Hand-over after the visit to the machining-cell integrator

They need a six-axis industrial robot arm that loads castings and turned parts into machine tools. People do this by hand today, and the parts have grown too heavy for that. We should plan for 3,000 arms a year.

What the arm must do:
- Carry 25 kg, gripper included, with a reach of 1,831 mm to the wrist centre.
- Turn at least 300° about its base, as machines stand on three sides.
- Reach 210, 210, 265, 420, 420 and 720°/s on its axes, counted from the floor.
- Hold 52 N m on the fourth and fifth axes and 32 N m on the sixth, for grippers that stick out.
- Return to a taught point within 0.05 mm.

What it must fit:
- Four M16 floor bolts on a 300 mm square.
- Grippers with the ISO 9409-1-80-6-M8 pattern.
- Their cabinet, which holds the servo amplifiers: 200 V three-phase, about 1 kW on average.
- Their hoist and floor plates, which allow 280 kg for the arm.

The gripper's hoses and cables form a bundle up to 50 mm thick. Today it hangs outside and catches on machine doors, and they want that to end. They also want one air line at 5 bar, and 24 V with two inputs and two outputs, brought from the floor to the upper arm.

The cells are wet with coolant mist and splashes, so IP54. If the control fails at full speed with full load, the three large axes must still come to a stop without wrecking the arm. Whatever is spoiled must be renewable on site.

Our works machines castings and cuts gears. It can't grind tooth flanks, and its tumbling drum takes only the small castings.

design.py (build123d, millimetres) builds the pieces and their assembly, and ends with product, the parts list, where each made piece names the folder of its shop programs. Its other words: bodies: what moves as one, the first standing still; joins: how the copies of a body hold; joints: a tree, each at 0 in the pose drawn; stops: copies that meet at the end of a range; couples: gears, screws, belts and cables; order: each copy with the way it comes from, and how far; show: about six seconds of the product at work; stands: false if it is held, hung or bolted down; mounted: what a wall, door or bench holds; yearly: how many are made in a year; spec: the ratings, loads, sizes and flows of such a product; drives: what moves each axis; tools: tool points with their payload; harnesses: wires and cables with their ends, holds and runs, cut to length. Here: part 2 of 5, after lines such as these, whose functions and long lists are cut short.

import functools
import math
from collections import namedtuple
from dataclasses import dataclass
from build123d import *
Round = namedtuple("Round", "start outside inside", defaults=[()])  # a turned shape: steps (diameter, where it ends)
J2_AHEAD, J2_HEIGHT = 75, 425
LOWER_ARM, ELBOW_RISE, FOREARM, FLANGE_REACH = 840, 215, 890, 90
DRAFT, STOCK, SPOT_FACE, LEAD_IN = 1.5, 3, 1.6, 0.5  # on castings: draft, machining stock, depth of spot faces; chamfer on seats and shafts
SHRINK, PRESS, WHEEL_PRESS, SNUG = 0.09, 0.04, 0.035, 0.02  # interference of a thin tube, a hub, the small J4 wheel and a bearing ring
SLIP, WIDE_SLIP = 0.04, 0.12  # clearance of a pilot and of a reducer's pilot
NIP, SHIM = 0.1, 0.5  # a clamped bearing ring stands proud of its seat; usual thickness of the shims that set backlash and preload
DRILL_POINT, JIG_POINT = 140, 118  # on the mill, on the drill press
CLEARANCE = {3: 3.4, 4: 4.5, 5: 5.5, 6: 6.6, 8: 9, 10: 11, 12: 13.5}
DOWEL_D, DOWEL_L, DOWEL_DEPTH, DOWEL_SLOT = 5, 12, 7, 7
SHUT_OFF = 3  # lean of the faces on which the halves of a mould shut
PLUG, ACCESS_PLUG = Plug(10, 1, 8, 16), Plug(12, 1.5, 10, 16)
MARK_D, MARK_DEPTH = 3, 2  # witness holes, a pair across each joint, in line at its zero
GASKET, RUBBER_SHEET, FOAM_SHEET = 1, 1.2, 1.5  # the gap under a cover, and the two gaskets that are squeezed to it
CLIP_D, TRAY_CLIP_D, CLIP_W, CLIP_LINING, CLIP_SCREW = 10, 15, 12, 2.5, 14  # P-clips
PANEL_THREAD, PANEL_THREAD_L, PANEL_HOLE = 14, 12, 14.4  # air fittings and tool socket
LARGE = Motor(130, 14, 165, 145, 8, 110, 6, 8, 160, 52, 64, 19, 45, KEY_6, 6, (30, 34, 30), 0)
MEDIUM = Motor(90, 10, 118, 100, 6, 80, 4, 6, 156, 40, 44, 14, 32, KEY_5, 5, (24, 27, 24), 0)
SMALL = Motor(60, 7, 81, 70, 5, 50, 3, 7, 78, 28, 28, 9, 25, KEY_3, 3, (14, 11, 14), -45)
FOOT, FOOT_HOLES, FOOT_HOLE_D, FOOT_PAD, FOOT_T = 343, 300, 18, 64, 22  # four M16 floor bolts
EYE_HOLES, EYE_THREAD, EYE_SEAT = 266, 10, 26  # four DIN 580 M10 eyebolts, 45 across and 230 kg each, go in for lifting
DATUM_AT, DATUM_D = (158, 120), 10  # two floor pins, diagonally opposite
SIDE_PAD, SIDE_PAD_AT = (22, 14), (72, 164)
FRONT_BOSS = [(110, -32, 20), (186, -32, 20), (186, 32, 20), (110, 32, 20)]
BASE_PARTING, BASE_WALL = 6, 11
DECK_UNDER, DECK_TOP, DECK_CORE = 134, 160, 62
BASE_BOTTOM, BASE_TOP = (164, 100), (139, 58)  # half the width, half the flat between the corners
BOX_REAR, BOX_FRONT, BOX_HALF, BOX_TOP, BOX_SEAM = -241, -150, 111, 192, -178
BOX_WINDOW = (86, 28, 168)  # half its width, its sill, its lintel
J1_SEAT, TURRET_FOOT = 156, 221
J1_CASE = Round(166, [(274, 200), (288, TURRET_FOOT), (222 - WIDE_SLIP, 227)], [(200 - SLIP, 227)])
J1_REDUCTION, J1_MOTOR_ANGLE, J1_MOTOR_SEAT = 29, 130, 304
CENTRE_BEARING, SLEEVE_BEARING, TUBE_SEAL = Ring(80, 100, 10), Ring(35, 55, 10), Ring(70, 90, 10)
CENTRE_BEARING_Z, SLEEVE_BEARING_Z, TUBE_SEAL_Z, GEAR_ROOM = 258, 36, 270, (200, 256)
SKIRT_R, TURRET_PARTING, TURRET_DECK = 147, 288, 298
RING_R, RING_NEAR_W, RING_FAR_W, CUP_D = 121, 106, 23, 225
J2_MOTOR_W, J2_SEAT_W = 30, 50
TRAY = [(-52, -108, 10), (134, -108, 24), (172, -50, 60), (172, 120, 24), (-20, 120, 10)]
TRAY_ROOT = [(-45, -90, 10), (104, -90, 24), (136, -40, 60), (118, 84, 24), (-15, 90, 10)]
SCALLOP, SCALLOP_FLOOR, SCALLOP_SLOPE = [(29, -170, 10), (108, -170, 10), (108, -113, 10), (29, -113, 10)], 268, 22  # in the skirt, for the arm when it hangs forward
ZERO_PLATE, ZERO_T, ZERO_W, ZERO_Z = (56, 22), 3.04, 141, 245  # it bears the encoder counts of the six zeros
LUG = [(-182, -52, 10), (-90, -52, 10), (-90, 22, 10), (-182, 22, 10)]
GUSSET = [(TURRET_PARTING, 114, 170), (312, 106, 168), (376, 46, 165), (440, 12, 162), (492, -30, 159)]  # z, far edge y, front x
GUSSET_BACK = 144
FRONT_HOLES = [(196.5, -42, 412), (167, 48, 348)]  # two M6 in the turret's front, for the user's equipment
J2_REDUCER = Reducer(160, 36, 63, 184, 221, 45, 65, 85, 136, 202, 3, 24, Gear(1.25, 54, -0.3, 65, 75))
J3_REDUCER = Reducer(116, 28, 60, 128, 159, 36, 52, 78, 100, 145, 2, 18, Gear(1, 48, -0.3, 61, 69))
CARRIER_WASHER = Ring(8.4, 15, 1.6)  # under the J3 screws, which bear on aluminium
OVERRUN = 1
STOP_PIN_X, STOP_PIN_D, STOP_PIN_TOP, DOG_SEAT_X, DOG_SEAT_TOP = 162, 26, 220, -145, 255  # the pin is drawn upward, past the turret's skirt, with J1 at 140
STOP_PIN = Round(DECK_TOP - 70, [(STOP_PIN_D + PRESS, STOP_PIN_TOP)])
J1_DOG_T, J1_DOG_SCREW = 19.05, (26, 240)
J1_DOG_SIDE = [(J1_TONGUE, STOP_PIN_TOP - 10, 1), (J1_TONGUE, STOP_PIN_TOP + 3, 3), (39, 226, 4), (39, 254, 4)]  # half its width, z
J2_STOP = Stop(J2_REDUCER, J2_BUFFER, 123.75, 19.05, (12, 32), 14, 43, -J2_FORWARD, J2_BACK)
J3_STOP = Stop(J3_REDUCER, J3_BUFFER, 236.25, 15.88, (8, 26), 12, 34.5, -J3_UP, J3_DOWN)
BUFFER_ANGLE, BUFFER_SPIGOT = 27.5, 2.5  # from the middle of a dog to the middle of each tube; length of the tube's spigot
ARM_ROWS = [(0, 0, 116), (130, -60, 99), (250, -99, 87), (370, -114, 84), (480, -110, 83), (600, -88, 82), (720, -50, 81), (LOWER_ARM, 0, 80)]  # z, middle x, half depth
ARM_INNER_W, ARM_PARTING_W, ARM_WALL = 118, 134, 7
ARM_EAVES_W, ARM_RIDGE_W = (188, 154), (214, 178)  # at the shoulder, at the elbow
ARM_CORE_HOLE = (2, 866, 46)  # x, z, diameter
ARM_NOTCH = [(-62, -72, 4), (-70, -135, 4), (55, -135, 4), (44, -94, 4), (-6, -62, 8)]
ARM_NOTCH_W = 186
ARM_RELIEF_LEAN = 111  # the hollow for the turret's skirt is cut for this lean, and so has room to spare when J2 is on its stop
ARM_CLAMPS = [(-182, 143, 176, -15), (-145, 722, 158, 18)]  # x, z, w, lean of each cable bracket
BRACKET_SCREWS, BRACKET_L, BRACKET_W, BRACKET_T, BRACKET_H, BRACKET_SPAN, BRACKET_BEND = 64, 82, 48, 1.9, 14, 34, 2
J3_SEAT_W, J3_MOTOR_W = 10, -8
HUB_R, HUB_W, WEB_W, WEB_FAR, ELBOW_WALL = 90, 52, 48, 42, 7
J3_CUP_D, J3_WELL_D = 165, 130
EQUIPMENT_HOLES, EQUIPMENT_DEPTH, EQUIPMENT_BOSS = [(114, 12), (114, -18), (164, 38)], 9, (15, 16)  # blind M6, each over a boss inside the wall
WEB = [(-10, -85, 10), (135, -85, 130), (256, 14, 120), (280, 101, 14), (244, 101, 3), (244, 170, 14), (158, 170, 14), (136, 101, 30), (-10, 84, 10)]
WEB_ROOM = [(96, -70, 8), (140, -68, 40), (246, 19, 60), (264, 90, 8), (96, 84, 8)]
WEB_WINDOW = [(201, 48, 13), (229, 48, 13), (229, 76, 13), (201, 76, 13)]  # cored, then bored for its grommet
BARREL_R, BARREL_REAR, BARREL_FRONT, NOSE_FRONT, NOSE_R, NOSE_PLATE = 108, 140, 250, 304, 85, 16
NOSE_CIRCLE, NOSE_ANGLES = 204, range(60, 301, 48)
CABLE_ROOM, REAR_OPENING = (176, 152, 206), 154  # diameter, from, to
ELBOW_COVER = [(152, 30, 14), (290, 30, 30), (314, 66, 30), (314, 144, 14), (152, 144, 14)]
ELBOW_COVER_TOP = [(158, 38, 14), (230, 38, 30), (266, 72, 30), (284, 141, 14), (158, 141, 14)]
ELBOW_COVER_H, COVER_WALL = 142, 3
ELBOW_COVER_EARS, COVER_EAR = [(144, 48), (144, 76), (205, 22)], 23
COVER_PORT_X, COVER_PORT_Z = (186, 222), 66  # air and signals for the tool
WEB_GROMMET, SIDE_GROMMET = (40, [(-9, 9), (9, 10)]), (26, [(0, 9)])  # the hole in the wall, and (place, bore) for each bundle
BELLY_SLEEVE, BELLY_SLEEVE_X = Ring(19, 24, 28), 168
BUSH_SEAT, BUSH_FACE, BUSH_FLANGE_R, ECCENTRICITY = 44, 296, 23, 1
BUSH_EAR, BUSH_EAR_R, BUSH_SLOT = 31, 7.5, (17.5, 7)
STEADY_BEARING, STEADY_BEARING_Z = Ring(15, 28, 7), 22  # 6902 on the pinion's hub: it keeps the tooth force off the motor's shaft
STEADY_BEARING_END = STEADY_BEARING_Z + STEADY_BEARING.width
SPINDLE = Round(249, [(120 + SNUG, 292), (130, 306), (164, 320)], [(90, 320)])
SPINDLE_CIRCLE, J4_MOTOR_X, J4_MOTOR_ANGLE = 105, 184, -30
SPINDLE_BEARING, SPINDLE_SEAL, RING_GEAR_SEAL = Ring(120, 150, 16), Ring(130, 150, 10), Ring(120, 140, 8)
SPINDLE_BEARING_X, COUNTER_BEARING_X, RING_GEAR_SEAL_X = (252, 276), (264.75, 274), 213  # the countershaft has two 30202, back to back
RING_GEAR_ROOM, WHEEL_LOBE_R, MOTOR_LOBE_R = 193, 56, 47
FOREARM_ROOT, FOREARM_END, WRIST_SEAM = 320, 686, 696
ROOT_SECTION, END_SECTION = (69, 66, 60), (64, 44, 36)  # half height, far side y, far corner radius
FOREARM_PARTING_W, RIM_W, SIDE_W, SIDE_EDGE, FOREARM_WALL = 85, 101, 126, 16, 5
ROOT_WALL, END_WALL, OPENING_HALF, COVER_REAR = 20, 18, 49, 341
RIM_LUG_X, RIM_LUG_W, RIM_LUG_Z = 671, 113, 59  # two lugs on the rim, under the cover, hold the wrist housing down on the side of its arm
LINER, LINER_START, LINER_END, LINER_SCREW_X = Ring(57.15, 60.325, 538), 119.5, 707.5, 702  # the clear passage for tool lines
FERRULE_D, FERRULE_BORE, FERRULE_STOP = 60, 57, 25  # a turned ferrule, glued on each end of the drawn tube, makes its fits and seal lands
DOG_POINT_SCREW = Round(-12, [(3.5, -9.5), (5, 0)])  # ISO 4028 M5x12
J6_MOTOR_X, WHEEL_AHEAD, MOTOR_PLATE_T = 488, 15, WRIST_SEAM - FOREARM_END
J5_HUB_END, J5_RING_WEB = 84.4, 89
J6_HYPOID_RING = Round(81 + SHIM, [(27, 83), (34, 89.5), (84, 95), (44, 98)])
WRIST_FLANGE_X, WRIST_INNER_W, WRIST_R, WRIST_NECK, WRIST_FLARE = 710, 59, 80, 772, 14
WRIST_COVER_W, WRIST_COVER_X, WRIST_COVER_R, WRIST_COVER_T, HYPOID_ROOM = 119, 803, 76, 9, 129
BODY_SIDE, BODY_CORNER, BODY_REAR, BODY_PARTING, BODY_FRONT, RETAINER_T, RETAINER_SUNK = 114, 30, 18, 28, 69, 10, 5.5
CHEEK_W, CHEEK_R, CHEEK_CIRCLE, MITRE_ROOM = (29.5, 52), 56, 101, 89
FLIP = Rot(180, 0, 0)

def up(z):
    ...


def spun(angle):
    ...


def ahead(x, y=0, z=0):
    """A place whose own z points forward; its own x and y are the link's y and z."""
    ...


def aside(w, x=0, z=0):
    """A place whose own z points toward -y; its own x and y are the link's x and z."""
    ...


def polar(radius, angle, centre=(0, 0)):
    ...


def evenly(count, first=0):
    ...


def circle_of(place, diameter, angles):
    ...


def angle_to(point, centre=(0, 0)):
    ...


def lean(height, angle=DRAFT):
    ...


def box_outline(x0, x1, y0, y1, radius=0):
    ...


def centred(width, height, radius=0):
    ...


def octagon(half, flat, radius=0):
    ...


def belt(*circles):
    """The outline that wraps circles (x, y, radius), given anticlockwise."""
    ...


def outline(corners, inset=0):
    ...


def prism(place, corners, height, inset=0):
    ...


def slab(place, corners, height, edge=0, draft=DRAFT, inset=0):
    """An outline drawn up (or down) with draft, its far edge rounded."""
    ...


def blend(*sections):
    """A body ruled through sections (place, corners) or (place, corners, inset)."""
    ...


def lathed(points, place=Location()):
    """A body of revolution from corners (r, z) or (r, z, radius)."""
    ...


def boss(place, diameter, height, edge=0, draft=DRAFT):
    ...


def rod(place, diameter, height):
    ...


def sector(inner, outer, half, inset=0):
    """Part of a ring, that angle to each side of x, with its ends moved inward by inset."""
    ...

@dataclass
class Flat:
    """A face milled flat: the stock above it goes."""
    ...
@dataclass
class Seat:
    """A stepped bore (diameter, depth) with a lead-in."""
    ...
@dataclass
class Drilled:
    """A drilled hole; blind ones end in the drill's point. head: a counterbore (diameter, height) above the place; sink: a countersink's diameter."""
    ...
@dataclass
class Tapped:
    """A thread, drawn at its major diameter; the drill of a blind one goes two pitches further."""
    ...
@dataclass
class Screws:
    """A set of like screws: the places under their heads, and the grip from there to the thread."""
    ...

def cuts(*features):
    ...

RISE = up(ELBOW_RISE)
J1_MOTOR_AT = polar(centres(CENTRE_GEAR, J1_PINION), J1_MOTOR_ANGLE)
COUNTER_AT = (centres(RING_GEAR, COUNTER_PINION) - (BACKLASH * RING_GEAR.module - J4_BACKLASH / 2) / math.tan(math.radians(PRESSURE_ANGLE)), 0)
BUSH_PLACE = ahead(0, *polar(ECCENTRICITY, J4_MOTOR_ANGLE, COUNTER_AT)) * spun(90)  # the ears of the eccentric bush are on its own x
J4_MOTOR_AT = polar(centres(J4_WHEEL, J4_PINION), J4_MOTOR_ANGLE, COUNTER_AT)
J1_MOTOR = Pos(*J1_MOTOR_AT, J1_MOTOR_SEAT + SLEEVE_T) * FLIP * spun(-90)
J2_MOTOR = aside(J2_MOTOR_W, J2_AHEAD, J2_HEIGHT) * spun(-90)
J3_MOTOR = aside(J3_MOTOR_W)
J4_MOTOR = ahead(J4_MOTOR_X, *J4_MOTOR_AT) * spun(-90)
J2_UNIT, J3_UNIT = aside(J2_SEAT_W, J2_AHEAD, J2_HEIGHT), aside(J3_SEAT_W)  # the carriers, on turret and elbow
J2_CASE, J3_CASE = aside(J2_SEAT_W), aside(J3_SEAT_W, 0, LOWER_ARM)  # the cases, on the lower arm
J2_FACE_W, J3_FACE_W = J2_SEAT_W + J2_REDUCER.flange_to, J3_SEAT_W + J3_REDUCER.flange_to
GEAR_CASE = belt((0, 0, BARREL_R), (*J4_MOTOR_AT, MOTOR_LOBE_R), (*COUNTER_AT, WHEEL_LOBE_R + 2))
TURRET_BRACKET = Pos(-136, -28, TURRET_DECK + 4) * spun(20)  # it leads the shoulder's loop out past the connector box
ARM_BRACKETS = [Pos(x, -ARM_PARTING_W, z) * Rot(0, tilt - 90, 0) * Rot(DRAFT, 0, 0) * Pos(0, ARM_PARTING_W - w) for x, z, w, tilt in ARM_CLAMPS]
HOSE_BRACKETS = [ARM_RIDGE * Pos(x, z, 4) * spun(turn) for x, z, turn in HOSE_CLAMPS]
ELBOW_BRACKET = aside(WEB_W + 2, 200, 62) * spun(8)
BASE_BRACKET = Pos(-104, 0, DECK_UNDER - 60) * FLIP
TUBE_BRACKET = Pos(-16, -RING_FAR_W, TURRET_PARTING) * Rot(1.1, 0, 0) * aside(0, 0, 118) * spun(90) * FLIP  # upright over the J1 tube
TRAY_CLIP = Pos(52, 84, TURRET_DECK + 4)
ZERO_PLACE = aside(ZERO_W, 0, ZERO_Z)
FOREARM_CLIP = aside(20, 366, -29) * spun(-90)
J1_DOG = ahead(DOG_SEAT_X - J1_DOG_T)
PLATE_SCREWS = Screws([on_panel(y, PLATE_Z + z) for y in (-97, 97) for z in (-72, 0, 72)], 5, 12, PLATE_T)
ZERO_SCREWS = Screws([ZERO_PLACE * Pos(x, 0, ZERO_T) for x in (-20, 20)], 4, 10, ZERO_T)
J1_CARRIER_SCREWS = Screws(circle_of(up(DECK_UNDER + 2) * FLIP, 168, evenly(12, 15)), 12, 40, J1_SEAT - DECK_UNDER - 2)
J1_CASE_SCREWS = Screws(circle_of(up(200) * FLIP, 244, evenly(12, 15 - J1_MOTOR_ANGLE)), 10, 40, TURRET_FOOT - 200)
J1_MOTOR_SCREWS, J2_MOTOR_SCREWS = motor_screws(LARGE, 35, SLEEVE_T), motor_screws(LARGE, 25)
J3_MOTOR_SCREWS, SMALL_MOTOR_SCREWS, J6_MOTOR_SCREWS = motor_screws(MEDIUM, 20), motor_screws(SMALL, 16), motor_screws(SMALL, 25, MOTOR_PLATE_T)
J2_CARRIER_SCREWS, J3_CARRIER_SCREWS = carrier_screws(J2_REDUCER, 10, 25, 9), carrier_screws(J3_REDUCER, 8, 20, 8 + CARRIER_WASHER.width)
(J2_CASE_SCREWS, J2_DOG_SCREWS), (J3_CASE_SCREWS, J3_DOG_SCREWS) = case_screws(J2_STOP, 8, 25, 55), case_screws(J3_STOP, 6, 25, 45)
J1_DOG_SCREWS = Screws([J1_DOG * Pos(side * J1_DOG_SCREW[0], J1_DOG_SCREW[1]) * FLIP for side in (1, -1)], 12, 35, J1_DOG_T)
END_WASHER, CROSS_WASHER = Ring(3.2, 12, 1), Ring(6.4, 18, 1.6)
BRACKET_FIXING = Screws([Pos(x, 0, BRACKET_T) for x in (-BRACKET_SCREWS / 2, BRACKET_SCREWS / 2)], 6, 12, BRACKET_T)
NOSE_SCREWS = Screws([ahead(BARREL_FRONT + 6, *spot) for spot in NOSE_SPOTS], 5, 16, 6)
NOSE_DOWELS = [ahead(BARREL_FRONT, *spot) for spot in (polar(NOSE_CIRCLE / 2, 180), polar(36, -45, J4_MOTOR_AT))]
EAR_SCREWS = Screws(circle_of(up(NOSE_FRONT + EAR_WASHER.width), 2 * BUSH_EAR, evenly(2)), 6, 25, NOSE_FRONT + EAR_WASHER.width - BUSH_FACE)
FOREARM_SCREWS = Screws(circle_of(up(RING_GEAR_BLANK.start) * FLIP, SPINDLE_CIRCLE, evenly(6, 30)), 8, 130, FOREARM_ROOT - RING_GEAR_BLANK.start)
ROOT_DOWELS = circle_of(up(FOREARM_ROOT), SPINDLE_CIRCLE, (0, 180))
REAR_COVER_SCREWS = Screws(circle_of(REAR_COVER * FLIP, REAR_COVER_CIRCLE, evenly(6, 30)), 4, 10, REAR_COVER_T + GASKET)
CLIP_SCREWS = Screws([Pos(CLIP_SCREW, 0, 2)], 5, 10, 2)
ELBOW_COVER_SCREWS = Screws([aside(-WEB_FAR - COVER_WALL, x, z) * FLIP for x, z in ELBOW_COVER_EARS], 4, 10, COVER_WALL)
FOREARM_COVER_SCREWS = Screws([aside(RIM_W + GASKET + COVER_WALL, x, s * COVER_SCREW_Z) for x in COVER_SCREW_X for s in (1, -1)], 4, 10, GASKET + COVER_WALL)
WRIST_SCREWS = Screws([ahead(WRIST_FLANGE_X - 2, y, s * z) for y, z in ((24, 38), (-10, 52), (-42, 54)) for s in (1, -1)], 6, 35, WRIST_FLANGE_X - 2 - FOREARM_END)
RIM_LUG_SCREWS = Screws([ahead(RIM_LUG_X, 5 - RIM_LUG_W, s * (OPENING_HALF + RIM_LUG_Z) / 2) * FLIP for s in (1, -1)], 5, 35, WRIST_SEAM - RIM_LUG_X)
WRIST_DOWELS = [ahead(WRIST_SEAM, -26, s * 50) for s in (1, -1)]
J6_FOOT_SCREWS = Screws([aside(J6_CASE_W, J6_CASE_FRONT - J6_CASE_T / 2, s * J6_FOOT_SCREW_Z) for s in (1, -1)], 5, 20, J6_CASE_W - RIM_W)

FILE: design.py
RING_DOWELS = circle_of(up(J5_HUB_END), 56, evenly(2, 22.5))
CROSS_SHAFT_SCREW = Screws([up(J6_HYPOID_RING.outside[-1][1] + CROSS_WASHER.width)], 6, 12, CROSS_WASHER.width + 0.5)
WRIST_COVER_SCREWS = Screws(circle_of(aside(WRIST_COVER_W + GASKET + 5, FOREARM), 140, evenly(6)), 4, 14, GASKET + 5)
CHEEK_SCREWS = Screws(circle_of(up(33) * FLIP, CHEEK_CIRCLE, (90, 120, 150, 210, 240, 270)), 5, 25, CHEEK_W[1] - 33)
FRONT_CHEEK_SCREWS = Screws(circle_of(up(46) * FLIP, CHEEK_CIRCLE, (30, -30)), 5, 12, CHEEK_W[1] - 46)  # they go in across the mitre chamber, through its two ports
RETAINER_SCREWS = Screws(circle_of(up(BODY_FRONT + RETAINER_T - RETAINER_SUNK), 120, evenly(4, 45)), 5, 14, RETAINER_T - RETAINER_SUNK + NIP)
LINER_SCREW = aside(DOG_POINT_SCREW.start - FERRULE_BORE / 2, LINER_SCREW_X) * FLIP

# Each gear chamber has an inlet and an outlet for its lubricant.
TURRET_PLUGS = [Pos(*polar(84, a), TURRET_DECK - SPOT_FACE) for a in (0, 25)]
J1_DRAIN = spun(80) * ahead(J1_CASE.outside[0][0] / 2 - SPOT_FACE, 0, 183)
NOSE_PLUG = ahead(BARREL_FRONT + NOSE_PLATE - SPOT_FACE, *J4_MOTOR_AT)
BARREL_PLUG = RISE * Pos(236, 0, BARREL_R - SPOT_FACE)
WRIST_PLUGS = [Pos(x, -97, z - SPOT_FACE) for x, z in ((708, END_SECTION[0] - 0.5), (FOREARM, WRIST_R))]
BODY_PLUGS = [aside(SPOT_FACE - BODY_SIDE / 2, p.position.X, p.position.Y) * FLIP for p in FRONT_CHEEK_SCREWS.places]


def plug_port(places, depth, plug=PLUG):
    """A spot face and a fine thread into a gear chamber."""
    face = Seat([p * up(SPOT_FACE) for p in places], [(plug.face, SPOT_FACE)], 0)
    return face, Tapped(places, plug.size, plug.length + 3, False, plug.pitch), Drilled(places, plug.size - plug.pitch, depth)


def witness_hole(place, depth=MARK_DEPTH):
    return Drilled([place], MARK_D, depth, blind=True, point=JIG_POINT)


def on_rim(axis, angle, radius, along):
    """A place on a round face about that axis, its z outward."""
    return axis * spun(angle) * ahead(radius, 0, along)


def dowel_holes(places, depth=DOWEL_DEPTH):
    return Drilled(places, DOWEL_D, depth, blind=True, reamed=True)


def dowel_slot(place, other, depth=DOWEL_DEPTH):
    """It points at the other dowel, and so takes up the scatter of their distance"""
    along = spun(angle_to(tuple((place.inverse() * other).position)))
    return Flat(place * along * up(-depth), centred(DOWEL_SLOT, DOWEL_D, DOWEL_D / 2), depth)


def hole_and_slot(places, depth=DOWEL_DEPTH):
    """In the piece that goes over a pair of dowels."""
    first, second = places
    return dowel_holes([first], depth), dowel_slot(second, first, depth)


# ================================================================ Base

FOOT_SPOTS = [(x * FOOT_HOLES / 2, y * FOOT_HOLES / 2) for x in (1, -1) for y in (1, -1)]
BASE_SOLE = Flat(FLIP, centred(FOOT + 2, FOOT + 2))
BASE_DECK = Flat(up(DECK_TOP), octagon(BASE_TOP[0] + 4, BASE_TOP[1] + 6))
BOSS_TOP = Flat(up(DECK_TOP), FRONT_BOSS)
BASE_BACK = Flat(ahead(BOX_REAR) * Rot(0, 180, 0), box_outline(-BOX_HALF - 2, BOX_HALF + 2, 0, BOX_TOP + 2))
BASE_SEAT = Seat([up(DECK_TOP)], [(200, DECK_TOP - J1_SEAT), (76, DECK_TOP - 150), (70, DECK_TOP - DECK_UNDER + 1)])
FOOT_BOLT_HOLES = Drilled([Pos(x, y, FOOT_T - SPOT_FACE) for x, y in FOOT_SPOTS], FOOT_HOLE_D, FOOT_T - SPOT_FACE, head=(34, 2))
EYE_THREADS = Tapped([Pos(x, y) * FLIP for x, y, _ in centred(EYE_HOLES, EYE_HOLES)], EYE_THREAD, FOOT_T, False)
EYE_SEATS = Seat([p * FLIP * up(FOOT_T + 1) for p in EYE_THREADS.places], [(EYE_SEAT, SPOT_FACE + 1)], 0)
DATUM_HOLES = Drilled([spun(angle) * Pos(*DATUM_AT) * FLIP for angle in evenly(2)], DATUM_D, FOOT_T, reamed=True)
STOP_PIN_HOLE = Seat([Pos(STOP_PIN_X, 0, DECK_TOP)], [(STOP_PIN_D, DECK_TOP - STOP_PIN.start + 2)])
BASE_MARK = witness_hole(Pos(DOG_SEAT_X - J1_DOG_T - 4, 0, BOX_TOP - 10))  # a pin stood in it points at the notch in the J1 dog


@functools.cache
def base_skin():
    parting, rise = up(BASE_PARTING), BOX_TOP - BASE_PARTING
    with BuildPart() as skin:
        add(blend((up(FOOT_T - 2), octagon(*BASE_BOTTOM, 30)), (up(DECK_TOP + STOCK), octagon(*BASE_TOP, 75))))
        for x, y in FOOT_SPOTS:  # scoops for the floor bolts
            add(boss(Pos(x, y, FOOT_T - 3), 98, DECK_TOP, draft=-6), mode=Mode.SUBTRACT)
            fillet(skin.edges(Select.NEW).filter_by_position(Axis.Z, FOOT_T, DECK_TOP), 10)
        add(slab(parting, centred(FOOT, FOOT, 22), FOOT_T - BASE_PARTING, 3))
        fillet(skin.edges(Select.NEW), 2)
        add(slab(parting, FRONT_BOSS, DECK_TOP + STOCK - BASE_PARTING, draft=1.1))
        for x, y in FOOT_SPOTS:
            middle = (FOOT - FOOT_PAD - 1) / FOOT_HOLES
            add(slab(parting * Pos(x * middle, y * middle), centred(FOOT_PAD, FOOT_PAD, 22), -BASE_PARTING - STOCK))
        for x, y, _ in centred(2 * SIDE_PAD_AT[0], 2 * SIDE_PAD_AT[1]):
            add(slab(parting * Pos(x, y), centred(*SIDE_PAD, 3), -BASE_PARTING - STOCK))
        add(slab(parting, box_outline(BOX_REAR - 2 * STOCK, BOX_SEAM, -BOX_HALF, BOX_HALF, 11), rise, 5, 1.1))
        add(slab(parting, box_outline(BOX_SEAM - 20, BOX_FRONT + 4, 4 - BOX_HALF, BOX_HALF - 4, 16), rise - 10, 8))
        fillet(skin.edges(Select.NEW), 2)
        add(slab(parting, box_outline(BOX_SEAM, -60, 2 - BOX_HALF, BOX_HALF - 2, 14), DECK_TOP - 12, 8))
    return skin.part


@functools.cache
def base_room():
    half, sill, lintel = BOX_WINDOW
    with BuildPart() as room:
        add(blend((up(BASE_PARTING - 1), octagon(BASE_BOTTOM[0] - BASE_WALL, 62, 30)), (up(DECK_UNDER), octagon(BASE_TOP[0] + 5 - BASE_WALL, 56, 50))))
        fillet(room.faces().sort_by(Axis.Z)[-1].edges(), 8)
        add(prism(ahead(BOX_REAR - 10), box_outline(-half, half, sill, lintel, 12), BOX_FRONT - BOX_REAR - 4))
        add(prism(ahead(BOX_SEAM), box_outline(6 - half, half - 6, sill + 2, DECK_UNDER - 4, 12), 90))
        for place in BRACKET_FIXING.moved(BASE_BRACKET).places:
            add(boss(Pos(place.position.X, 0, DECK_UNDER + 1), 22, BASE_BRACKET.position.Z - DECK_UNDER - 1), mode=Mode.SUBTRACT)
        add(rod(up(DECK_UNDER - 1), DECK_CORE, DECK_TOP + STOCK - DECK_UNDER + 2))
    return room.part


def make_base():
    with BuildPart() as base:
        add(base_skin())
        add(base_room(), mode=Mode.SUBTRACT)
        add(cuts(BASE_SOLE, BASE_DECK, BOSS_TOP, BASE_BACK, EYE_SEATS), mode=Mode.SUBTRACT)
        add(cuts(BASE_SEAT, FOOT_BOLT_HOLES, J1_CARRIER_SCREWS.holes(3), PLATE_SCREWS.threads()), mode=Mode.SUBTRACT)
        add(cuts(BRACKET_FIXING.moved(BASE_BRACKET).threads(), EYE_THREADS, DATUM_HOLES, STOP_PIN_HOLE, BASE_MARK), mode=Mode.SUBTRACT)
    return base.part


def bracket_seat(place):
    """Spot faces and threads on the two bosses under a cable bracket."""
    threads = BRACKET_FIXING.moved(place).threads()
    return Seat([p * up(STOCK + 2) for p in threads.places], [(22, STOCK + 2)], 0), threads


# ================================================================ End stops


def make_stop_pin():
    return turned_piece(STOP_PIN)


def make_j1_dog():
    with BuildPart() as dog:
        with BuildSketch():
            add(outline(J1_DOG_SIDE + [(-y, z, r) for y, z, r in J1_DOG_SIDE[::-1]]))
            with Locations(spots_on(J1_DOG, J1_DOG_SCREWS)):
                Circle(CLEARANCE[J1_DOG_SCREWS.size] / 2, mode=Mode.SUBTRACT)
            with Locations((0, J1_DOG_SIDE[0][1])):
                Rectangle(MARK_D, MARK_D, rotation=45, mode=Mode.SUBTRACT)  # the notch that J1's zero is read by
        extrude(amount=J1_DOG_T)
    return dog.part


def dog_place(stop):
    """On the reducer's case, behind its flange."""
    return spun(stop.angle) * up(stop.reducer.flange_from - stop.thickness)


def dog_holes(stop, screws):
    return Drilled(screws.moved(dog_place(stop).inverse()).places, CLEARANCE[screws.size], stop.thickness)


def dog_dowel(stop):
    """On the dog's face against the flange, between its screws; it takes the blow in shear, and lies captive between dog and arm."""
    return Pos(stop.reducer.case_circle / 2, 0, stop.thickness)


def dog_dowel_hole(stop):
    return Drilled([dog_dowel(stop)], stop.dowel[0], stop.dowel_depth, blind=True, reamed=True, point=JIG_POINT)


def buffer_seats(stop):
    """In the dog's two ends, each square to its tube."""
    tube = stop.buffer
    places = [spun(side * BUFFER_ANGLE) * Pos(tube.radius, -side * tube.length / 2, stop.thickness / 2) * Rot(-90 * side, 0, 0) for side in (1, -1)]
    return [Seat([place], [(tube.spigot, BUFFER_SPIGOT)], 0) for place in places]


@functools.cache
def dog_blank(stop):
    return sector(stop.reducer.case / 2 + 0.5, stop.reducer.flange / 2, BUFFER_ANGLE, stop.buffer.length / 2)


def sector_dog(stop, screws):
    with BuildPart() as dog:
        extrude(dog_blank(stop), stop.thickness)
        add(cuts(dog_holes(stop, screws), dog_dowel_hole(stop), *buffer_seats(stop)), mode=Mode.SUBTRACT)
    return dog.part


def make_j2_dog():
    return sector_dog(J2_STOP, J2_DOG_SCREWS)


def make_j3_dog():
    return sector_dog(J3_STOP, J3_DOG_SCREWS)


def buffer_blank(tube):
    return Round(-BUFFER_SPIGOT, [(tube.spigot - SLIP, 0), (tube.outside, tube.length - tube.head_t), (tube.head, tube.length)])


def buffer_bore(tube):
    return Seat([up(-BUFFER_SPIGOT) * FLIP], [(tube.bore, BUFFER_SPIGOT + tube.length - tube.head_t)], 0)


@functools.cache
def make_buffer(tube):
    """A crush tube of soft stainless steel; its closed head spreads the force on the lug."""
    return turned_piece(buffer_blank(tube), buffer_bore(tube))


def stop_lug(stop):
    """Cast in the cup round a reducer, on the part of the circle that the dog and its tubes don't sweep."""
    middle, half = stop.angle + (stop.turn_from + stop.turn_to) / 2 + 180, 180 - (stop.turn_to - stop.turn_from) / 2 - OVERRUN - BUFFER_ANGLE
    struck = stop.lug_top - stop.reducer.flange_from + (stop.thickness + stop.buffer.head) / 2
    with BuildPart() as lug:
        top = sector(stop.reducer.case / 2 + 2.5, stop.reducer.flange / 2 + 5, half, stop.buffer.length / 2 + lean(struck, 1.1))
        extrude(top, stop.lug_top, dir=(0, 0, -1), taper=-1.1)
    return spun(middle) * up(stop.lug_top) * lug.part


# ================================================================ Turret

TURRET_SOLE = Flat(up(TURRET_FOOT) * FLIP, centred(2 * SKIRT_R + 8, 2 * SKIRT_R + 8))
TURRET_PILOT = Seat([up(TURRET_FOOT) * FLIP], [(222, 7)])
TURRET_BORE = Seat([up(GEAR_ROOM[1]) * FLIP], [(CENTRE_BEARING.outside, 12), (TUBE_SEAL.outside, 24), (72, TURRET_DECK - GEAR_ROOM[1] + 1)])
J1_MOTOR_FLAT = Flat(Pos(*J1_MOTOR_AT, J1_MOTOR_SEAT), centred(172, 172, 86))
J1_MOTOR_BORE = Seat([J1_MOTOR_FLAT.place], [(67, 38), (48, 72)])  # loose: the motor unit slides to set the backlash
J2_MOTOR_FLAT = Flat(J2_MOTOR * FLIP, centred(LARGE.side + 4, LARGE.side + 4, 22), 10)
J2_MOTOR_BORE = Seat([J2_MOTOR * FLIP], [(LARGE.pilot, LARGE.pilot_h + 0.5), (40, J2_SEAT_W - J2_MOTOR_W + 1)])
ZERO_FLAT = Flat(ZERO_PLACE, centred(100, ZERO_PLATE[1] + 2))
J2_CARRIER_SEAT = Seat([J2_UNIT * up(4)], [(J2_REDUCER.carrier, 4)])
J2_CARRIER_HOLES = J2_CARRIER_SCREWS.moved(J2_UNIT).holes(82)  # the counterbores clear a way past the gusset
DOG_SEAT = Flat(ahead(DOG_SEAT_X) * Rot(0, 180, 0), box_outline(-50, 50, TURRET_FOOT - 1, DOG_SEAT_TOP))
TURRET_MARK = witness_hole(on_rim(aside(0, J2_AHEAD, J2_HEIGHT), 0, RING_R, RING_NEAR_W - 7))
FRONT_THREADS = Tapped([ahead(*at) for at in FRONT_HOLES], 6, 10)


def ring_outline(radius):
    """The turret's upright: round about J2, widening down at the back and drawn in under the front."""
    foot = TURRET_PARTING - 8 - J2_HEIGHT
    return belt((0, 0, radius), (-radius - 2, foot, 2), (28, foot, 2))


def turret_scallop():
    floor = Pos(SCALLOP[0][0], 0, SCALLOP_FLOOR) * Rot(0, SCALLOP_SLOPE, 0)
    with BuildPart() as scallop:
        add(slab(up(TURRET_DECK + 1), SCALLOP, TURRET_FOOT - TURRET_DECK, draft=2))
        split(bisect_by=Plane(floor))
        fillet(scallop.faces().sort_by(Axis.Z)[0].edges(), 5)
    return scallop.part


@functools.cache
def turret_skin():
    parting, deck = up(TURRET_PARTING), TURRET_DECK - TURRET_PARTING
    with BuildPart() as upright:
        add(prism(aside(0, J2_AHEAD, J2_HEIGHT), ring_outline(RING_R), 2 * RING_NEAR_W))
        add(slab(parting, box_outline(-100, 250, -RING_NEAR_W, -RING_FAR_W), 300, draft=1.1), mode=Mode.INTERSECT)
        fillet([e for e in upright.faces().sort_by(Axis.Y)[-1].edges() if e.center().Z > TURRET_DECK], 14)
    with BuildPart() as skin:
        add(lathed([(0, TURRET_FOOT - STOCK), (SKIRT_R - 2, TURRET_FOOT - STOCK), (SKIRT_R, TURRET_PARTING), (SKIRT_R - 1, TURRET_DECK, 8), (0, TURRET_DECK)]))
        add(blend((up(TURRET_FOOT + 18), TRAY_ROOT), (parting, TRAY)))
        add(slab(parting, TRAY, deck, 4))
        add(blend((up(TURRET_PARTING - 34) * Pos(52, 0), LUG, 6), (up(TURRET_PARTING - 14), LUG, 0.5), (parting, LUG)))
        add(slab(parting, LUG, deck, 4))
        add(lathed([(0, TURRET_FOOT + 2), (28, TURRET_FOOT + 2), (85, TURRET_PARTING), (84, J1_MOTOR_SEAT + STOCK), (0, J1_MOTOR_SEAT + STOCK)], Pos(*J1_MOTOR_AT)))
        fillet(skin.edges(Select.NEW), 4)
        add(slab(parting, box_outline(DOG_SEAT_X - STOCK - 1, -120, -41, 41, 2), TURRET_FOOT - STOCK - TURRET_PARTING, draft=1.1))  # the pad for the J1 dog
        add(upright.part)
        add(blend(*[(up(z), box_outline(GUSSET_BACK + lean(z - TURRET_PARTING, 1.1), front, -60, edge, 5)) for z, edge, front in GUSSET]))
        for place in BRACKET_FIXING.moved(TURRET_BRACKET).threads().places:
            add(boss(place * up(-6), 20, 6 + STOCK))
            fillet(skin.edges(Select.NEW), 3)
        add(slab(TRAY_CLIP * Pos(8, 0, -6), centred(32, 18, 6), 6))
        fillet(skin.edges(Select.NEW), 3)
        add(turret_scallop(), mode=Mode.SUBTRACT)
    return skin.part


@functools.cache
def turret_rooms():
    """The J1 gear chamber, and the cup that shrouds the J2 reducer."""
    gears = boss(up(TURRET_FOOT - STOCK - 1), GEAR_ROOM[0] + 4, GEAR_ROOM[1] - TURRET_FOOT + STOCK + 1, 3, 2)
    cup = boss(aside(RING_NEAR_W + 2, J2_AHEAD, J2_HEIGHT), CUP_D + 1, J2_SEAT_W + 2 - RING_NEAR_W, 8)
    return gears, cup - J2_UNIT * stop_lug(J2_STOP)


def make_turret():
    with BuildPart() as turret:
        add(turret_skin())
        add(turret_rooms(), mode=Mode.SUBTRACT)
        add(cuts(TURRET_SOLE, J1_MOTOR_FLAT, J2_MOTOR_FLAT, DOG_SEAT), mode=Mode.SUBTRACT)
        add(cuts(J1_DOG_SCREWS.threads(), FRONT_THREADS, TURRET_MARK), mode=Mode.SUBTRACT)
        add(cuts(TURRET_PILOT, TURRET_BORE, J1_MOTOR_BORE, J2_MOTOR_BORE, J2_CARRIER_SEAT), mode=Mode.SUBTRACT)
        add(cuts(J1_CASE_SCREWS.threads(), J1_MOTOR_SCREWS.moved(J1_MOTOR).threads(), J2_MOTOR_SCREWS.moved(J2_MOTOR).threads()), mode=Mode.SUBTRACT)
        add(cuts(J2_CARRIER_HOLES, *bracket_seat(TURRET_BRACKET), *plug_port(TURRET_PLUGS, 42)), mode=Mode.SUBTRACT)
        add(cuts(ZERO_FLAT, ZERO_SCREWS.threads(), CLIP_SCREWS.moved(TRAY_CLIP).threads(), BRACKET_FIXING.moved(TUBE_BRACKET).threads()), mode=Mode.SUBTRACT)
    return turret.part


# ================================================================ Lower arm

J2_FACE, J3_FACE = aside(J2_FACE_W) * FLIP, aside(J3_FACE_W, 0, LOWER_ARM) * FLIP
ARM_FLATS = Flat(J2_FACE, centred(230, 230, 115)), Flat(J3_FACE, centred(170, 170, 85))
ARM_SEATS = [Seat([face], [(reducer.case, reducer.end - reducer.flange_to + 1)]) for face, reducer in ((J2_FACE, J2_REDUCER), (J3_FACE, J3_REDUCER))]
J2_FACE_THREADS, J3_FACE_THREADS = ([screws.moved(case).threads() for screws in both] for case, *both in ((J2_CASE, J2_CASE_SCREWS, J2_DOG_SCREWS), (J3_CASE, J3_CASE_SCREWS, J3_DOG_SCREWS)))
ARM_MARKS = witness_hole(on_rim(aside(0), 0, ARM_ROWS[0][2] - 2.5, J2_FACE_W + 3)), witness_hole(on_rim(aside(0, 0, LOWER_ARM), 180, ARM_ROWS[-1][2] + 0.5, J3_FACE_W + 4))


def arm_level(w, share=1.0, inset=0.0):
    """The arm's outline at w (at the shoulder, at the elbow), with that share of its depth."""
    middle = [Vector(x, z) for z, x, _ in ARM_ROWS]
    ways = [(middle[min(k + 1, len(middle) - 1)] - middle[max(k - 1, 0)]).normalized() for k in range(len(middle))]
    halves = [half * share - inset for _, _, half in ARM_ROWS]
    front, rear = ([p + Vector(way.Y, -way.X) * (side * half) for p, way, half in zip(middle, ways, halves)] for side in (1, -1))
    edges = [Edge.make_spline(line, [ways[0], ways[-1]], parameters=[z for z, _, _ in ARM_ROWS]) for line in (front, rear)]
    edges.insert(1, Edge.make_three_point_arc(front[-1], middle[-1] + ways[-1] * halves[-1], rear[-1]))
    edges.append(Edge.make_three_point_arc(rear[0], middle[0] - ways[0] * halves[0], front[0]))
    return aside(w[0]) * Rot(math.degrees(math.atan2(w[1] - w[0], LOWER_ARM)), 0, 0) * Face(Wire(edges))


def arm_body(wall):
    """The arm's outer body, or with a wall the room in it."""
    levels = [
        arm_level([ARM_INNER_W + wall] * 2, inset=wall + 1),
        arm_level([ARM_PARTING_W] * 2, inset=wall),
        arm_level([w - wall for w in ARM_EAVES_W], inset=wall + 3),
        arm_level([w - wall for w in ARM_RIDGE_W], 0.1),
    ]
    with BuildPart() as body:
        loft(levels, ruled=True)
        for level, radius in ((levels[2], 20 - wall), (levels[0], 12 - wall)):
            plane = Plane(level)
            fillet([e for e in body.edges() if all(abs(plane.to_local_coords(e @ t).Z) < 0.01 for t in (0, 0.5, 1))], radius)
    return body.part


def arm_relief(wall=0):
    """The hollow on the arm's inner side that clears the turret's skirt when the arm lies back on its crushed stop"""
    turret = Rot(0, ARM_RELIEF_LEAN, 0) * Pos(-J2_AHEAD, 0, -J2_HEIGHT)
    return slab(turret * up(DECK_TOP), belt((0, 0, SKIRT_R + 6), (75, 0, SKIRT_R + 6)), TURRET_DECK + 3 + wall - DECK_TOP, 8 + wall, inset=-wall)

@functools.cache
def arm_skin():
    with BuildPart() as skin:
        add(arm_body(0))
        add(boss(aside(ARM_PARTING_W - 1), 2 * ARM_ROWS[0][2] - 5, J2_FACE_W - STOCK - ARM_PARTING_W + 1))
        fillet(skin.edges(Select.NEW), 4)
        add(boss(aside(ARM_PARTING_W, 0, LOWER_ARM), 2 * ARM_ROWS[-1][2] + 3, J3_FACE_W - STOCK - ARM_PARTING_W, draft=1.1))
        add(boss(aside(ARM_PARTING_W, 0, LOWER_ARM), 2 * ARM_ROWS[-1][2] + 3, 10, draft=25))
        for x, z, w, tilt in ARM_CLAMPS:  # two ribs under each cable bracket
            for along in (-BRACKET_SCREWS / 2, BRACKET_SCREWS / 2):
                place, rib = aside(ARM_PARTING_W, x, z) * spun(-tilt), box_outline(0, 24, along - 10, along + 10, 3)
                add([slab(place, rib, w + 10 - ARM_PARTING_W, 4), slab(place, rib, -6, 4)])
        for place in BRACKET_FIXING.moved(*HOSE_BRACKETS).threads().places:
            add(boss(place * up(-8), 22, 8 + STOCK, draft=5))
        add([slab(aside(ARM_NOTCH_W + 50), ARM_NOTCH, -50, inset=-2), arm_relief()], mode=Mode.SUBTRACT)
    return skin.part


@functools.cache
def arm_room():
    x, z, diameter = ARM_CORE_HOLE
    with BuildPart() as room:
        add(arm_body(ARM_WALL))
        add(rod(aside(J2_FACE_W), 250, 25), mode=Mode.SUBTRACT)  # the pad that takes the J2 screws
        add([prism(aside(ARM_NOTCH_W - ARM_WALL), ARM_NOTCH, 50, -ARM_WALL - 2), arm_relief(ARM_WALL)], mode=Mode.SUBTRACT)
        for place in BRACKET_FIXING.moved(*ARM_BRACKETS, *HOSE_BRACKETS).threads().places:
            add(rod(place, 18, -24), mode=Mode.SUBTRACT)
        add(rod(aside(J2_FACE_W - STOCK - 1), 150, 40))
        add(rod(aside(J3_FACE_W - STOCK - 1, 0, LOWER_ARM), 112, ARM_PARTING_W - J3_FACE_W + 8))
        add(rod(aside(ARM_PARTING_W + 8, x, z), diameter, 50))
    return room.part


def make_lower_arm():
    with BuildPart() as arm:
        add(arm_skin())
        add(arm_room(), mode=Mode.SUBTRACT)
        add(cuts(*ARM_FLATS), mode=Mode.SUBTRACT)
        add(cuts(*ARM_SEATS, *J2_FACE_THREADS, *J3_FACE_THREADS, *ARM_MARKS), mode=Mode.SUBTRACT)
        add(cuts(BRACKET_FIXING.moved(*ARM_BRACKETS).threads()), mode=Mode.SUBTRACT)
        add(cuts(*[feature for place in HOSE_BRACKETS for feature in bracket_seat(place)]), mode=Mode.SUBTRACT)
    return arm.part


# ================================================================ Elbow housing and J4 nose

ELBOW_FRONT = Flat(RISE * ahead(BARREL_FRONT), belt((0, 0, BARREL_R + 3), (*J4_MOTOR_AT, MOTOR_LOBE_R + 3), (*COUNTER_AT, WHEEL_LOBE_R + 5)))
ELBOW_BACK = Flat(RISE * ahead(BARREL_REAR) * FLIP, centred(204, 204, 102))
J4_MOTOR_FLAT = Flat(RISE * J4_MOTOR * FLIP, centred(SMALL.side + 3, SMALL.side + 3, 8))
J4_MOTOR_BORE = Seat([J4_MOTOR_FLAT.place], [(SMALL.pilot, SMALL.pilot_h + 0.5), (STEADY_BEARING.outside, STEADY_BEARING_END + 1)])
J4_PINION_WAY = Drilled([RISE * ahead(BARREL_FRONT, *J4_MOTOR_AT)], 22, BARREL_FRONT - J4_MOTOR_X + STOCK + 3)
RING_GEAR_BORE = Seat([RISE * ahead(BARREL_FRONT)], [(RING_GEAR_ROOM, 28), (RING_GEAR_SEAL.outside, BARREL_FRONT - RING_GEAR_SEAL_X), (130, 45)])
WHEEL_BORE = Seat([RISE * ahead(BARREL_FRONT, *COUNTER_AT)], [(82, 30), (24, 32)])
J3_CARRIER_SEAT = Seat([J3_UNIT * up(4)], [(J3_REDUCER.carrier, 4)])
J3_MOTOR_BORE = Seat([J3_MOTOR * FLIP * up(STOCK)], [(121, STOCK), (MEDIUM.pilot, STOCK + MEDIUM.pilot_h + 0.5), (32, STOCK + J3_SEAT_W - J3_MOTOR_W + 1)], 0)
EQUIPMENT_THREADS = Tapped([aside(WEB_W, x, z) for x, z in EQUIPMENT_HOLES], 6, EQUIPMENT_DEPTH)
BELLY = ahead(0, -14, -40)
BELLY_HOLE = Seat([BELLY * up(215)], [(BELLY_SLEEVE.outside, 75)], 0)  # the J3 wires go in here
SIDE_HOLE = Seat([aside(-WEB_FAR, 120, -36) * FLIP], [(SIDE_GROMMET[0], ELBOW_WALL + 1)])  # and out to their motor here
WEB_HOLE = Seat([aside(-WEB_FAR, 215, 62) * FLIP], [(WEB_GROMMET[0], ELBOW_WALL + 1)])  # for the tool's lines and the wrist's wires
J3_CARRIER_HOLES = Drilled([J3_UNIT * p * up(-CARRIER_WASHER.width) for p in J3_CARRIER_SCREWS.places], CLEARANCE[8], J3_CARRIER_SCREWS.grip - CARRIER_WASHER.width, head=(16, 11))
ELBOW_MARK = witness_hole(on_rim(aside(0), 180, HUB_R - 1, HUB_W - 5))


def drawn_sideways(x0, x1):
    """A wedge that gives faces across the forearm's axis their draft from the middle plane."""
    reach = 220
    slope = lean(reach, 1.1)
    return prism(up(-reach), [(x0, 0, 0), (x0 + slope, -reach, 0), (x1 - slope, -reach, 0), (x1, 0, 0), (x1 - slope, reach, 0), (x0 + slope, reach, 0)], 2 * reach)


@functools.cache
def elbow_skin():
    rear, front = BARREL_REAR - 4, BARREL_FRONT + 2 * STOCK
    with BuildPart() as barrel:
        add(lathed([(0, rear), (BARREL_R - 10, rear), (BARREL_R - 0.5, rear + 22, 40), (BARREL_R - 0.5, front), (0, front)], ahead(0)))
        add(prism(ahead(J4_MOTOR_X - 8), GEAR_CASE, 90, 0.7) & drawn_sideways(J4_MOTOR_X - 6, front + 5) & prism(up(-150), box_outline(0, 300, 5, 250), 300))
        add(drawn_sideways(rear, front), mode=Mode.INTERSECT)
    with BuildPart() as skin:
        add([slab(aside(0), WEB, WEB_W, 8), slab(aside(0), WEB, -WEB_FAR, 8)])
        add([boss(aside(0), 2 * HUB_R, HUB_W, 2), boss(aside(0), 2 * HUB_R, -WEB_FAR - 2, 8)])
        fillet(skin.edges(Select.NEW), 3)
        add(RISE * barrel.part)
        for place in BRACKET_FIXING.moved(ELBOW_BRACKET).threads().places:
            add(boss(place * up(-4), 20, 4 + STOCK))
            fillet(skin.edges(Select.NEW), 2)
        add(boss(aside(HUB_W + 1), J3_CUP_D, J3_SEAT_W + 3 - HUB_W, 6, 2), mode=Mode.SUBTRACT)
        add(J3_UNIT * stop_lug(J3_STOP))
        add(boss(aside(-WEB_FAR - 3), J3_WELL_D + 2, WEB_FAR + J3_MOTOR_W, 3, 2), mode=Mode.SUBTRACT)
    return skin.part


@functools.cache
def elbow_room():
    diameter, start, end = CABLE_ROOM
    mouth, chamber, neck, gears = REAR_OPENING / 2, diameter / 2, 62, RING_GEAR_ROOM / 2 - STOCK
    with BuildPart() as room:
        add(prism(aside(ELBOW_WALL - WEB_FAR), WEB_ROOM, WEB_W + WEB_FAR - 2 * ELBOW_WALL))
        fillet(room.edges().filter_by(Plane.XZ), 4)
        for place in BRACKET_FIXING.moved(ELBOW_BRACKET).threads().places:
            add(boss(place, 20, -19, 3), mode=Mode.SUBTRACT)
        for place in EQUIPMENT_THREADS.places:
            add(boss(place * FLIP, *EQUIPMENT_BOSS, 3), mode=Mode.SUBTRACT)
        add(prism(aside(0), WEB_WINDOW, -WEB_FAR - 1))
        add(prism(up(70), box_outline(start + 8, end - 2, -22, 22, 10), 70))
        steps = [(mouth, BARREL_REAR - 6), (mouth, start + 2), (chamber, start + 2, 4), (chamber, end, 6), (neck, end), (neck, 225), (gears, 225, 3), (gears, BARREL_FRONT + 8)]
        add(lathed([(0, steps[0][1]), *steps, (0, steps[-1][1])], RISE * ahead(0)))
    return room.part


def make_elbow_housing():
    with BuildPart() as elbow:
        add(elbow_skin())
        add(elbow_room(), mode=Mode.SUBTRACT)
        add(cuts(ELBOW_FRONT, ELBOW_BACK, J4_MOTOR_FLAT), mode=Mode.SUBTRACT)
        add(cuts(RING_GEAR_BORE, J4_MOTOR_BORE, J3_CARRIER_SEAT, J3_MOTOR_BORE, BELLY_HOLE, SIDE_HOLE, WEB_HOLE), mode=Mode.SUBTRACT)
        add(cuts(*plug_port([BARREL_PLUG], 14), ELBOW_MARK), mode=Mode.SUBTRACT)
        add(cuts(WHEEL_BORE, J4_PINION_WAY, dowel_holes([RISE * p for p in NOSE_DOWELS])), mode=Mode.SUBTRACT)
        add(cuts(J3_CARRIER_HOLES, J3_MOTOR_SCREWS.moved(J3_MOTOR).threads(), *bracket_seat(ELBOW_BRACKET)), mode=Mode.SUBTRACT)
        add(cuts(EQUIPMENT_THREADS, NOSE_SCREWS.moved(RISE).threads(), REAR_COVER_SCREWS.moved(RISE).threads()), mode=Mode.SUBTRACT)
        add(cuts(SMALL_MOTOR_SCREWS.moved(RISE * J4_MOTOR).threads(), ELBOW_COVER_SCREWS.threads(ELBOW_WALL + 1)), mode=Mode.SUBTRACT)
    return elbow.part


NOSE_BACK = Flat(ahead(BARREL_FRONT) * FLIP, box_outline(-115, 195, -115, 115))
NOSE_FACE = Flat(ahead(NOSE_FRONT), centred(190, 190, 95))
NOSE_REAR_SEAT = Seat([NOSE_BACK.place], [(SPINDLE_BEARING.outside - SNUG, SPINDLE_BEARING_X[0] + SPINDLE_BEARING.width - BARREL_FRONT), (143, 27)])
NOSE_FRONT_SEAT = Seat([NOSE_FACE.place], [(SPINDLE_BEARING.outside - SNUG, NOSE_FRONT - SPINDLE_BEARING_X[1])])
NOSE_BUSH_FLAT = Flat(BUSH_PLACE * up(BUSH_FACE), belt((BUSH_EAR, 0, 19), (0, 0, BUSH_FLANGE_R + 1.5), (-BUSH_EAR, 0, 19), (0, 0, 30)), NOSE_FRONT - BUSH_FACE)
NOSE_BUSH_SEAT = Seat([NOSE_BUSH_FLAT.place], [(BUSH_SEAT, BUSH_FACE - BARREL_FRONT + 0.5)], 1)
NOSE_DOWEL_SEATS = hole_and_slot([p * FLIP for p in NOSE_DOWELS])
BUSH_BOSS = belt((BUSH_EAR, 0, 12), (0, 0, 29), (-BUSH_EAR, 0, 12), (0, 0, 29))
NOSE_MARK = witness_hole(on_rim(ahead(0), 90, NOSE_R + 4.5, NOSE_FRONT - 4), MARK_DEPTH + 1.5)


@functools.cache
def nose_skin():
    back, front = BARREL_FRONT - STOCK, NOSE_FRONT + STOCK
    with BuildPart() as skin:
        add(slab(ahead(back), GEAR_CASE, NOSE_PLATE + STOCK, 5, inset=1))
        add(lathed([(0, back), (BARREL_R, back), (BARREL_R - 0.5, BARREL_FRONT + 12, 30), (NOSE_R, front), (0, front)], ahead(0)))
        fillet(skin.edges(Select.NEW), 6)
        add(slab(BUSH_PLACE * up(back), BUSH_BOSS, BUSH_FACE + STOCK - back, 3))
        for place, diameter in ((ahead(0), 140), (BUSH_PLACE, BUSH_SEAT - 4)):
            add(boss(place * up(front + 1), diameter, back - front - 2, draft=2), mode=Mode.SUBTRACT)
        for angle in NOSE_ANGLES:  # scallops for the screw heads
            add(slab(ahead(front) * spun(angle) * Pos(NOSE_CIRCLE / 2, 0), box_outline(-7.5, 30, -7.5, 7.5, 7), BARREL_FRONT + NOSE_SCREWS.grip + SPOT_FACE - front), mode=Mode.SUBTRACT)
    return skin.part


def make_j4_nose():
    with BuildPart() as nose:
        add(nose_skin())
        add(cuts(NOSE_BACK, NOSE_FACE, NOSE_BUSH_FLAT), mode=Mode.SUBTRACT)
        add(cuts(NOSE_REAR_SEAT, NOSE_FRONT_SEAT, NOSE_BUSH_SEAT, EAR_SCREWS.moved(BUSH_PLACE).threads(), NOSE_SCREWS.holes(36)), mode=Mode.SUBTRACT)
        add(cuts(*NOSE_DOWEL_SEATS, *plug_port([NOSE_PLUG], NOSE_PLATE), NOSE_MARK), mode=Mode.SUBTRACT)
    return nose.part


COVER_PORTS = Drilled([aside(-WEB_FAR - ELBOW_COVER_H, x, COVER_PORT_Z) * FLIP for x in COVER_PORT_X], PANEL_HOLE, COVER_WALL)


def elbow_cover_body(wall):
    """The cover's outer body, or with a wall the room in it."""
    with BuildPart() as body:
        add(blend((aside(-WEB_FAR), ELBOW_COVER, wall), (aside(wall - WEB_FAR - ELBOW_COVER_H), ELBOW_COVER_TOP, wall)))
        fillet(body.faces().sort_by(Axis.Y)[-1].edges(), 10 - wall)
    return body.part


def elbow_cover_saddle():
    """What the cover's rim leaves free for the gear case."""
    return prism(ahead(100), [(WEB_FAR - 6, 104, 0), (146, 137, 0), (150, 160, 0), (WEB_FAR - 6, 160, 0)], 260)


def elbow_cover_ears():
    return [slab(aside(-WEB_FAR, x, z), centred(COVER_EAR, COVER_EAR, 6), -COVER_WALL) for x, z in ELBOW_COVER_EARS]


def make_elbow_cover():
    with BuildPart() as cover:
        add([elbow_cover_body(0), *elbow_cover_ears()])
        add([elbow_cover_body(COVER_WALL), elbow_cover_saddle()], mode=Mode.SUBTRACT)
        add(cuts(ELBOW_COVER_SCREWS.holes(), COVER_PORTS), mode=Mode.SUBTRACT)
    return cover.part


# ================================================================ Forearm

RIM_SIDE = [(FOREARM_ROOT, -72, 0), (FOREARM_END + 10, -72, 0), (FOREARM_END + 10, -RIM_LUG_Z, 0), (RIM_LUG_X, -RIM_LUG_Z, 0)]
FOREARM_RIM = Flat(aside(RIM_W), RIM_SIDE + [(x, -z, r) for x, z, r in RIM_SIDE[::-1]], RIM_LUG_W + STOCK + 1 - RIM_W)
RIM_LUG_TOPS = Flat(aside(RIM_LUG_W), box_outline(RIM_LUG_X - STOCK, FOREARM_END + 10, -72, 72))
FOREARM_BACK = Flat(ahead(FOREARM_ROOT) * FLIP, box_outline(-RIM_W, 70, -72, 72))
FOREARM_FRONT = Flat(ahead(FOREARM_END), box_outline(-RIM_LUG_W - 5, 50, -68, 68))
ROOT_BORE = Seat([FOREARM_BACK.place], [(SPINDLE.inside[0][0], ROOT_WALL + 1)])
ROOT_DOWEL_SEATS = hole_and_slot([ahead(0) * p * FLIP for p in ROOT_DOWELS])
END_DOWEL_SEATS = hole_and_slot([p * up(-MOTOR_PLATE_T) for p in WRIST_DOWELS], 8)
FOREARM_CLIP_THREAD = CLIP_SCREWS.moved(FOREARM_CLIP).threads()
J6_FOOT_THREADS = J6_FOOT_SCREWS.threads(12.5)
RIM_LUG_HOLES = Drilled([p * up(RIM_LUG_X - FOREARM_END) * FLIP for p in RIM_LUG_SCREWS.places], CLEARANCE[RIM_LUG_SCREWS.size], FOREARM_END - RIM_LUG_X)


def forearm_section(half, far, radius, near=SIDE_W, edge=SIDE_EDGE):
    """Across the forearm: round about the passage on the far side, square over the motors."""
    top = [(far, half - lean(far + FOREARM_PARTING_W, 1.1), radius), (-FOREARM_PARTING_W, half, 0), (-near, half - lean(near - FOREARM_PARTING_W), edge)]
    return top + [(y, -z, r) for y, z, r in top[::-1]]


def forearm_body(wall, near):
    ends = (FOREARM_ROOT - 2 * STOCK, ROOT_SECTION), (FOREARM_END + 2 * STOCK, END_SECTION)
    return blend(*[(ahead(x), forearm_section(*section, near, 0), wall) for x, section in ends])


@functools.cache
def forearm_skin():
    rear = FOREARM_ROOT - 2 * STOCK
    with BuildPart() as skin:
        add(forearm_body(0, RIM_LUG_W + STOCK))
        add(slab(aside(RIM_LUG_W + STOCK + 1), box_outline(rear - 10, RIM_LUG_X - STOCK, -80, 80), RIM_W - RIM_LUG_W - 1, 3), mode=Mode.SUBTRACT)
        add(Pos(0, -FOREARM_PARTING_W) * drawn_sideways(rear + 0.5, FOREARM_END + 2 * STOCK - 0.5), mode=Mode.INTERSECT)
        add(prism(up(-80), [(rear, -FOREARM_PARTING_W, 0), (rear, -RIM_W - 8, 0), (COVER_REAR + 10, -RIM_W - 8, 0)], 160), mode=Mode.SUBTRACT)
    return skin.part


@functools.cache
def forearm_room():
    start, end = FOREARM_ROOT + ROOT_WALL, FOREARM_END - END_WALL
    with BuildPart() as room:
        add(forearm_body(FOREARM_WALL, RIM_W - 7))
        add(prism(up(-80), [(start, 80, 0), (start, -RIM_W, 0), (end + 40, -RIM_W, 0), (end + 40, -58, 0), (end, -58, 0), (end, 80, 0)], 160), mode=Mode.INTERSECT)
        add(prism(FOREARM_CLIP * Pos(CLIP_SCREW + 12, 0), centred(35, 14, 4), -80), mode=Mode.SUBTRACT)
        add(prism(aside(70), box_outline(start + 14, end + 40, -OPENING_HALF, OPENING_HALF, 8), RIM_LUG_W + STOCK - 69))
        add(prism(ahead(end - 1), box_outline(-75, -33, 1 - OPENING_HALF, OPENING_HALF - 1, 3), 40))
        add(prism(ahead(end - 1), belt((0, 0, LINER.outside / 2 + 4), (-40, 0, LINER.outside / 2 + 4)), 40))
        add(rod(ahead(start + 1), SPINDLE.inside[0][0] - 2 * STOCK, -ROOT_WALL - 10))
    return room.part


def make_forearm():
    with BuildPart() as forearm:
        add(forearm_skin())
        add(forearm_room(), mode=Mode.SUBTRACT)
        add(cuts(FOREARM_RIM, RIM_LUG_TOPS, FOREARM_BACK, FOREARM_FRONT), mode=Mode.SUBTRACT)
        add(cuts(ROOT_BORE, FOREARM_SCREWS.moved(ahead(0)).threads(ROOT_WALL), *ROOT_DOWEL_SEATS), mode=Mode.SUBTRACT)
        add(cuts(WRIST_SCREWS.threads(), RIM_LUG_HOLES, *END_DOWEL_SEATS), mode=Mode.SUBTRACT)
        add(cuts(FOREARM_COVER_SCREWS.threads(), FOREARM_CLIP_THREAD, J6_FOOT_THREADS), mode=Mode.SUBTRACT)
    return forearm.part


FOREARM_COVER = [(COVER_REAR, -68, 22), (FOREARM_END + 40, -63, 22), (FOREARM_END + 40, 63, 22), (COVER_REAR, 68, 22)]
PAST_FOREARM = (ahead(FOREARM_END - 0.2), centred(300, 200), 60)  # cover and gasket end at the motor plate


def forearm_cover_body(wall, draft=DRAFT):
    return slab(aside(RIM_W + GASKET), FOREARM_COVER, SIDE_W - RIM_W - GASKET - wall, SIDE_EDGE - wall, draft, wall)


def forearm_cover_wells(wall):
    """The recesses for the screw heads, open toward the cover's edges; with a wall, the bosses round them."""
    well = box_outline(-4.5, 4.5, -4.5, 30, 4)
    return [slab(p * spun(0 if p.position.Z > 0 else 180) * up(SIDE_W - RIM_W), well, RIM_W - SIDE_W - wall, inset=-0.6 - wall) for p in FOREARM_COVER_SCREWS.places]


@functools.cache
def forearm_cover_room():
    """The bosses blend into wall and roof with half the wall's thickness"""
    with BuildPart() as room:
        add(forearm_cover_body(COVER_WALL, SHUT_OFF))
        add(forearm_cover_wells(COVER_WALL), mode=Mode.SUBTRACT)
        fillet([e for e in room.edges(Select.NEW) if e.center().Y < -RIM_W - GASKET - 1], COVER_WALL / 2)
    return room.part


def make_forearm_cover():
    with BuildPart() as cover:
        add(forearm_cover_body(0))
        add(forearm_cover_room(), mode=Mode.SUBTRACT)
        add([*forearm_cover_wells(0), prism(*PAST_FOREARM)], mode=Mode.SUBTRACT)
        add(cuts(FOREARM_COVER_SCREWS.holes()), mode=Mode.SUBTRACT)
    return cover.part
